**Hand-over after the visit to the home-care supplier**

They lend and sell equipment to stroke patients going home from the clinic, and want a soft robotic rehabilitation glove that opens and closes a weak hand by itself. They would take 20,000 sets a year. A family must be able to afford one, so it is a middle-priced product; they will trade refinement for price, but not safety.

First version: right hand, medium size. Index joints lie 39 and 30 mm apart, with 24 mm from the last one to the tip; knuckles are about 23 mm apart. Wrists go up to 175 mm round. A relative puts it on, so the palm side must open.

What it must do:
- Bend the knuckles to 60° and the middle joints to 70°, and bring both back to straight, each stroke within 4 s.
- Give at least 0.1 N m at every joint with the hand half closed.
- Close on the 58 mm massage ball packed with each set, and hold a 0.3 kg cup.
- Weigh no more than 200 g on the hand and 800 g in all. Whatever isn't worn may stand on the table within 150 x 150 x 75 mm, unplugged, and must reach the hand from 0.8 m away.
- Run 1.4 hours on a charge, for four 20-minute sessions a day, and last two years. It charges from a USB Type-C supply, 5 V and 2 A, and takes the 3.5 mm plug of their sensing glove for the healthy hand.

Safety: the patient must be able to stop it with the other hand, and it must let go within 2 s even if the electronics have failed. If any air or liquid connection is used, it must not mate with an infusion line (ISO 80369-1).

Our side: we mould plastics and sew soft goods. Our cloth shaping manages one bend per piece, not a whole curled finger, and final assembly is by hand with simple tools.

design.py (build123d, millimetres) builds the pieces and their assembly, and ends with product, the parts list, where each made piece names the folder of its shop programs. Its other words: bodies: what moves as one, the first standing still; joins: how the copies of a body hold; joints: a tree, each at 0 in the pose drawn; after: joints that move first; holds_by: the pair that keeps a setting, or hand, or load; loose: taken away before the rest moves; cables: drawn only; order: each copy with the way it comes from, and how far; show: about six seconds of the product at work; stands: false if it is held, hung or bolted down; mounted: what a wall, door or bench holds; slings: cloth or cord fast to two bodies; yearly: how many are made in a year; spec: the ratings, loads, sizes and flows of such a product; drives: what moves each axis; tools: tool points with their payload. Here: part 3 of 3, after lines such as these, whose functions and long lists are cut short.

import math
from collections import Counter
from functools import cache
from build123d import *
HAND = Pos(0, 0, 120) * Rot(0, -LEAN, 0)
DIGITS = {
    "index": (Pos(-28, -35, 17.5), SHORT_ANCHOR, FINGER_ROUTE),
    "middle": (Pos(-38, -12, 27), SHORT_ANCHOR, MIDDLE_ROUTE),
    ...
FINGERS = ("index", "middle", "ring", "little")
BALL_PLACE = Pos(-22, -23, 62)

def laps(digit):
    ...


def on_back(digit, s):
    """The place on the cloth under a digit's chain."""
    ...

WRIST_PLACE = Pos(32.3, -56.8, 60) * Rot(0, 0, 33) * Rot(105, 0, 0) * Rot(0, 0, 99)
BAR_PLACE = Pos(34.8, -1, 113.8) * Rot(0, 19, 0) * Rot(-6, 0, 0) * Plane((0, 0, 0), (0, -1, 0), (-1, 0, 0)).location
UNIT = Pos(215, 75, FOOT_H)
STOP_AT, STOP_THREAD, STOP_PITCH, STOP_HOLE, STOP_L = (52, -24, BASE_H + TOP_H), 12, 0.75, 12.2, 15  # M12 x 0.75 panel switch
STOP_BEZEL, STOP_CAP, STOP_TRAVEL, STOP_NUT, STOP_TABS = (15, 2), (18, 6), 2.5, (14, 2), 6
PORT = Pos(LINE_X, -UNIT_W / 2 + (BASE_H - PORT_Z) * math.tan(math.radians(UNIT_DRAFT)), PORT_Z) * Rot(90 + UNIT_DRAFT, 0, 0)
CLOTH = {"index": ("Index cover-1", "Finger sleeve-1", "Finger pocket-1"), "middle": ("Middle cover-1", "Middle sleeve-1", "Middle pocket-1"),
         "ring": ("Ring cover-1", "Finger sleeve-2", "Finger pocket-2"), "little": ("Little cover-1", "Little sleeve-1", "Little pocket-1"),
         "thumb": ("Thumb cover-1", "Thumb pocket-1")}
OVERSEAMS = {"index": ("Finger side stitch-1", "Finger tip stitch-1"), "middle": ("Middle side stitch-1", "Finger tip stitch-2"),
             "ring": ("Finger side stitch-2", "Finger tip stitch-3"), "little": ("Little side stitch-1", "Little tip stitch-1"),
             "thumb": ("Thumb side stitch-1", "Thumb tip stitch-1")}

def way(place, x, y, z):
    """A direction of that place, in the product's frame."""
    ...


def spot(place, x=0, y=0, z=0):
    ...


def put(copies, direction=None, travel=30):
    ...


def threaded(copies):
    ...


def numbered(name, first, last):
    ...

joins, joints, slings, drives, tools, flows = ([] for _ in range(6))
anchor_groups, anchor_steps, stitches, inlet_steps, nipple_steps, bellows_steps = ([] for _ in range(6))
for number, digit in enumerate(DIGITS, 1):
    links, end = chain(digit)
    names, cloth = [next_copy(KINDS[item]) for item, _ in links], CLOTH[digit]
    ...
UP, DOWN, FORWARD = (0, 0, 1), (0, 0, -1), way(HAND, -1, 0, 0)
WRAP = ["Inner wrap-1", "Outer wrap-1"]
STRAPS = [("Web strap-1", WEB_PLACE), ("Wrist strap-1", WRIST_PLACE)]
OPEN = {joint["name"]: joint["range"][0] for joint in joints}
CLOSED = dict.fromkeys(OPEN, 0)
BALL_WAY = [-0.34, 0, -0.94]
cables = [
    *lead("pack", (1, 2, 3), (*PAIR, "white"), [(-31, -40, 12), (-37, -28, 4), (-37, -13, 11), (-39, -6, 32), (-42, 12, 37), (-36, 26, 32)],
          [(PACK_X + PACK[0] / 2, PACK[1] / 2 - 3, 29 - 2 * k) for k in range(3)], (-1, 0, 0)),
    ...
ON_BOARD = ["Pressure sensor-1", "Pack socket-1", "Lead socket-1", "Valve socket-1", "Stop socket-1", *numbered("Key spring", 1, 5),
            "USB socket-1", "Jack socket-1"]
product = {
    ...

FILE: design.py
    "joints": joints + [{"name": "ball", "type": "slide", "on": "hand", "moves": "ball", "at": spot(BALL_PLACE), "axis": BALL_WAY, "range": [0, 60],
                         "loose": True, "after": OPEN, "holds_by": ["Finger pocket-1", "Ball-1"]},
                        {"name": "stop button", "type": "slide", "on": "hand", "moves": "stop button", "at": spot(UNIT, *STOP_AT), "axis": list(DOWN),
                         "range": [0, STOP_TRAVEL], "holds_by": ["Stop switch-1", "Stop button-1"]}],
    "slings": slings,
    "drives": drives,
    "tools": tools,
    "cables": cables,
    "order": [
        *[{"group": strap[:-2], "steps": [put(strap), put(f"Hook patch-{k}", way(place, 0, 0, -1), 4), threaded([f"Box stitch-{k}"])]}
          for k, (strap, place) in enumerate(STRAPS, 1)],
        *anchor_groups,
        # A ring waits round each barb; its tube is pushed in under it, and the ring is crimped
        {"group": "manifold", "steps": [
            put("Manifold-1"), put("Manifold lid-1", way(BAR_PLACE, 0, 0, -1), 10),
            put(numbered("Crimp ring", 6, 9), way(BAR_PLACE, 0, 0, 1), 8), put(numbered("Crimp ring", 10, 11), way(BAR_PLACE, 0, 0, -1), 8)]},
        {"group": "pump", "steps": [put("Pump-1"), put("Pump sleeve-1", (0, -1, 0), 45)]},
        {"group": "valves", "steps": [
            put("Cross-1"), put("Stub tube-1", (1, 0, 0), 10), put("Stub tube-3", (-1, 0, 0), 10), put("Stub tube-4", (0, -1, 0), 10),
            put("Vent valve-1", (1, 0, 0), 10), put("Fill valve-1", (-1, 0, 0), 10), put("Reducing tee-1", (0, -1, 0), 10), put("Stub tube-5", (0, -1, 0), 10)]},
        {"group": "safety valves", "steps": [
            put("Tee-1"), put("Stub tube-2", (0, 1, 0), 10), put("Stub tube-6", (1, 0, 0), 10), put("Relief valve-1", (0, 1, 0), 10), put("Dump valve-1", (1, 0, 0), 10)]},
        {"group": "plug", "steps": [put("Hose plug-1"), put("Plug seal-1", way(PORT, 0, 0, -1), 10), put("Crimp ring-12", way(PORT, 0, 0, 1), 8)]},
        {"group": "plate", "steps": [put("Valve plate-1"), put(numbered("Clamp pad", 1, 2), DOWN, 10)]},
        {"group": "retainer", "steps": [put("Retainer-1"), put(numbered("Clamp pad", 3, 4), DOWN, 35), put(numbered("End pad", 1, 2), DOWN, 35)]},
        {"group": "board", "steps": [put("Board-1"), put(ON_BOARD[:5], DOWN, 10), put(ON_BOARD[5:], UP, 10)]},
        {"group": "top", "steps": [
            put("Unit top-1"), put("Panel-1", UP, 10), put(["Stop switch-1", "Stop button-1"], UP), put("Stop nut-1", DOWN),
            put("@board", DOWN), put(numbered("Screw", 7, 10), DOWN, 15)]},
        {"group": "unit", "steps": [
            put("Unit base-1"), put("Air socket-1", way(PORT, 0, 0, 1), 20), put("Port nut-1", way(PORT, 0, 0, -1), 15),
            put("Pump pad-1", UP, 50), put("End pad-3", UP, 50), put("@pump", UP, 50), put(numbered("Washer", 1, 2), UP), put(numbered("Screw", 1, 2), UP),
            {"put": ["@valves"], "path": [[0, 6, 0], [0, 0, 50]]}, put("@plate", UP), put(numbered("Screw", 3, 4), UP),
            put("@safety valves", UP, 50), put("Screw-15", UP), put("Line tube-1", UP, 40),
            put("Pressure tube-1", UP, 40), put("Suction tube-1", UP, 40), put("Sensor tube-1", UP, 40),
            put("Pack-1", UP, 50), put("@retainer", UP, 40), put(numbered("Screw", 5, 6), UP, 40),
            put("@top", UP), put(numbered("Screw", 11, 14), DOWN, 50), put(numbered("Foot", 1, 4), DOWN, 10)]},
        # All sewing comes before the bellows and tubes. Wrap and pockets still lie open while the bare anchors and the manifold are sewn on
        put("Inner wrap-1"), put("Outer wrap-1", (0, 1, 0)), put("Cuff binding-1", way(HAND, 1, 0, -0.7), 15), put("Cuff tab-1", (0, 0, -1), 30),
        *[put(CLOTH[digit][0], FORWARD) for digit in DIGITS], threaded(["Hem stitch-1"]),
        *[put(CLOTH[finger][1], way(HAND * on_back(finger, laps(finger)[0]), -1, 0, 0)) for finger in FINGERS],
        *[put(CLOTH[digit][-1], way(HAND * DIGITS[digit][0] * on_back(digit, laps(digit)[-1]), -1, 0, 0)) for digit in DIGITS],
        put("@Web strap", FORWARD, 50), put("@Wrist strap", way(WRIST_PLACE, -1, 0, 1)),
        *anchor_steps, threaded(stitches), *inlet_steps,
        put("@manifold", way(BAR_PLACE, 0, 1, 0)), threaded(numbered("Manifold stitch", 1, 2)), *[threaded(runs) for runs in zip(*OVERSEAMS.values())],
        # The nipples slide through the eyes; each bellows is squeezed short, set between two of them, and its necks are pushed home
        *nipple_steps, *bellows_steps,
        *[put(f"{digit.title()} tube-1", way(BAR_PLACE, 0, 1, 0)) for digit in FINGERS], put("Thumb tube-1", (1, -0.5, 0.3)),
        put("@unit", (1, 0, 0), 50), put("@plug", way(PORT, 0, 0, 1), 15), put("Hose-1", (0.3, 0, 1), 60),
        put("Ball-1", (0.5, 0, -0.85), 60),
    ],
    "show": [{"move": OPEN, "seconds": 1.6}, {"move": CLOSED, "seconds": 1.6}, {"move": OPEN, "seconds": 1.6}, {"move": CLOSED, "seconds": 1.6}],
    "stands": False,
    "mounted": WRAP,  # the glove is worn on a hand, and the pump unit stands on its feet
    "spec": {"grams": 680, "volts": 7.4, "watts": 10, "run_hours": 1.4, "flows": flows},
}
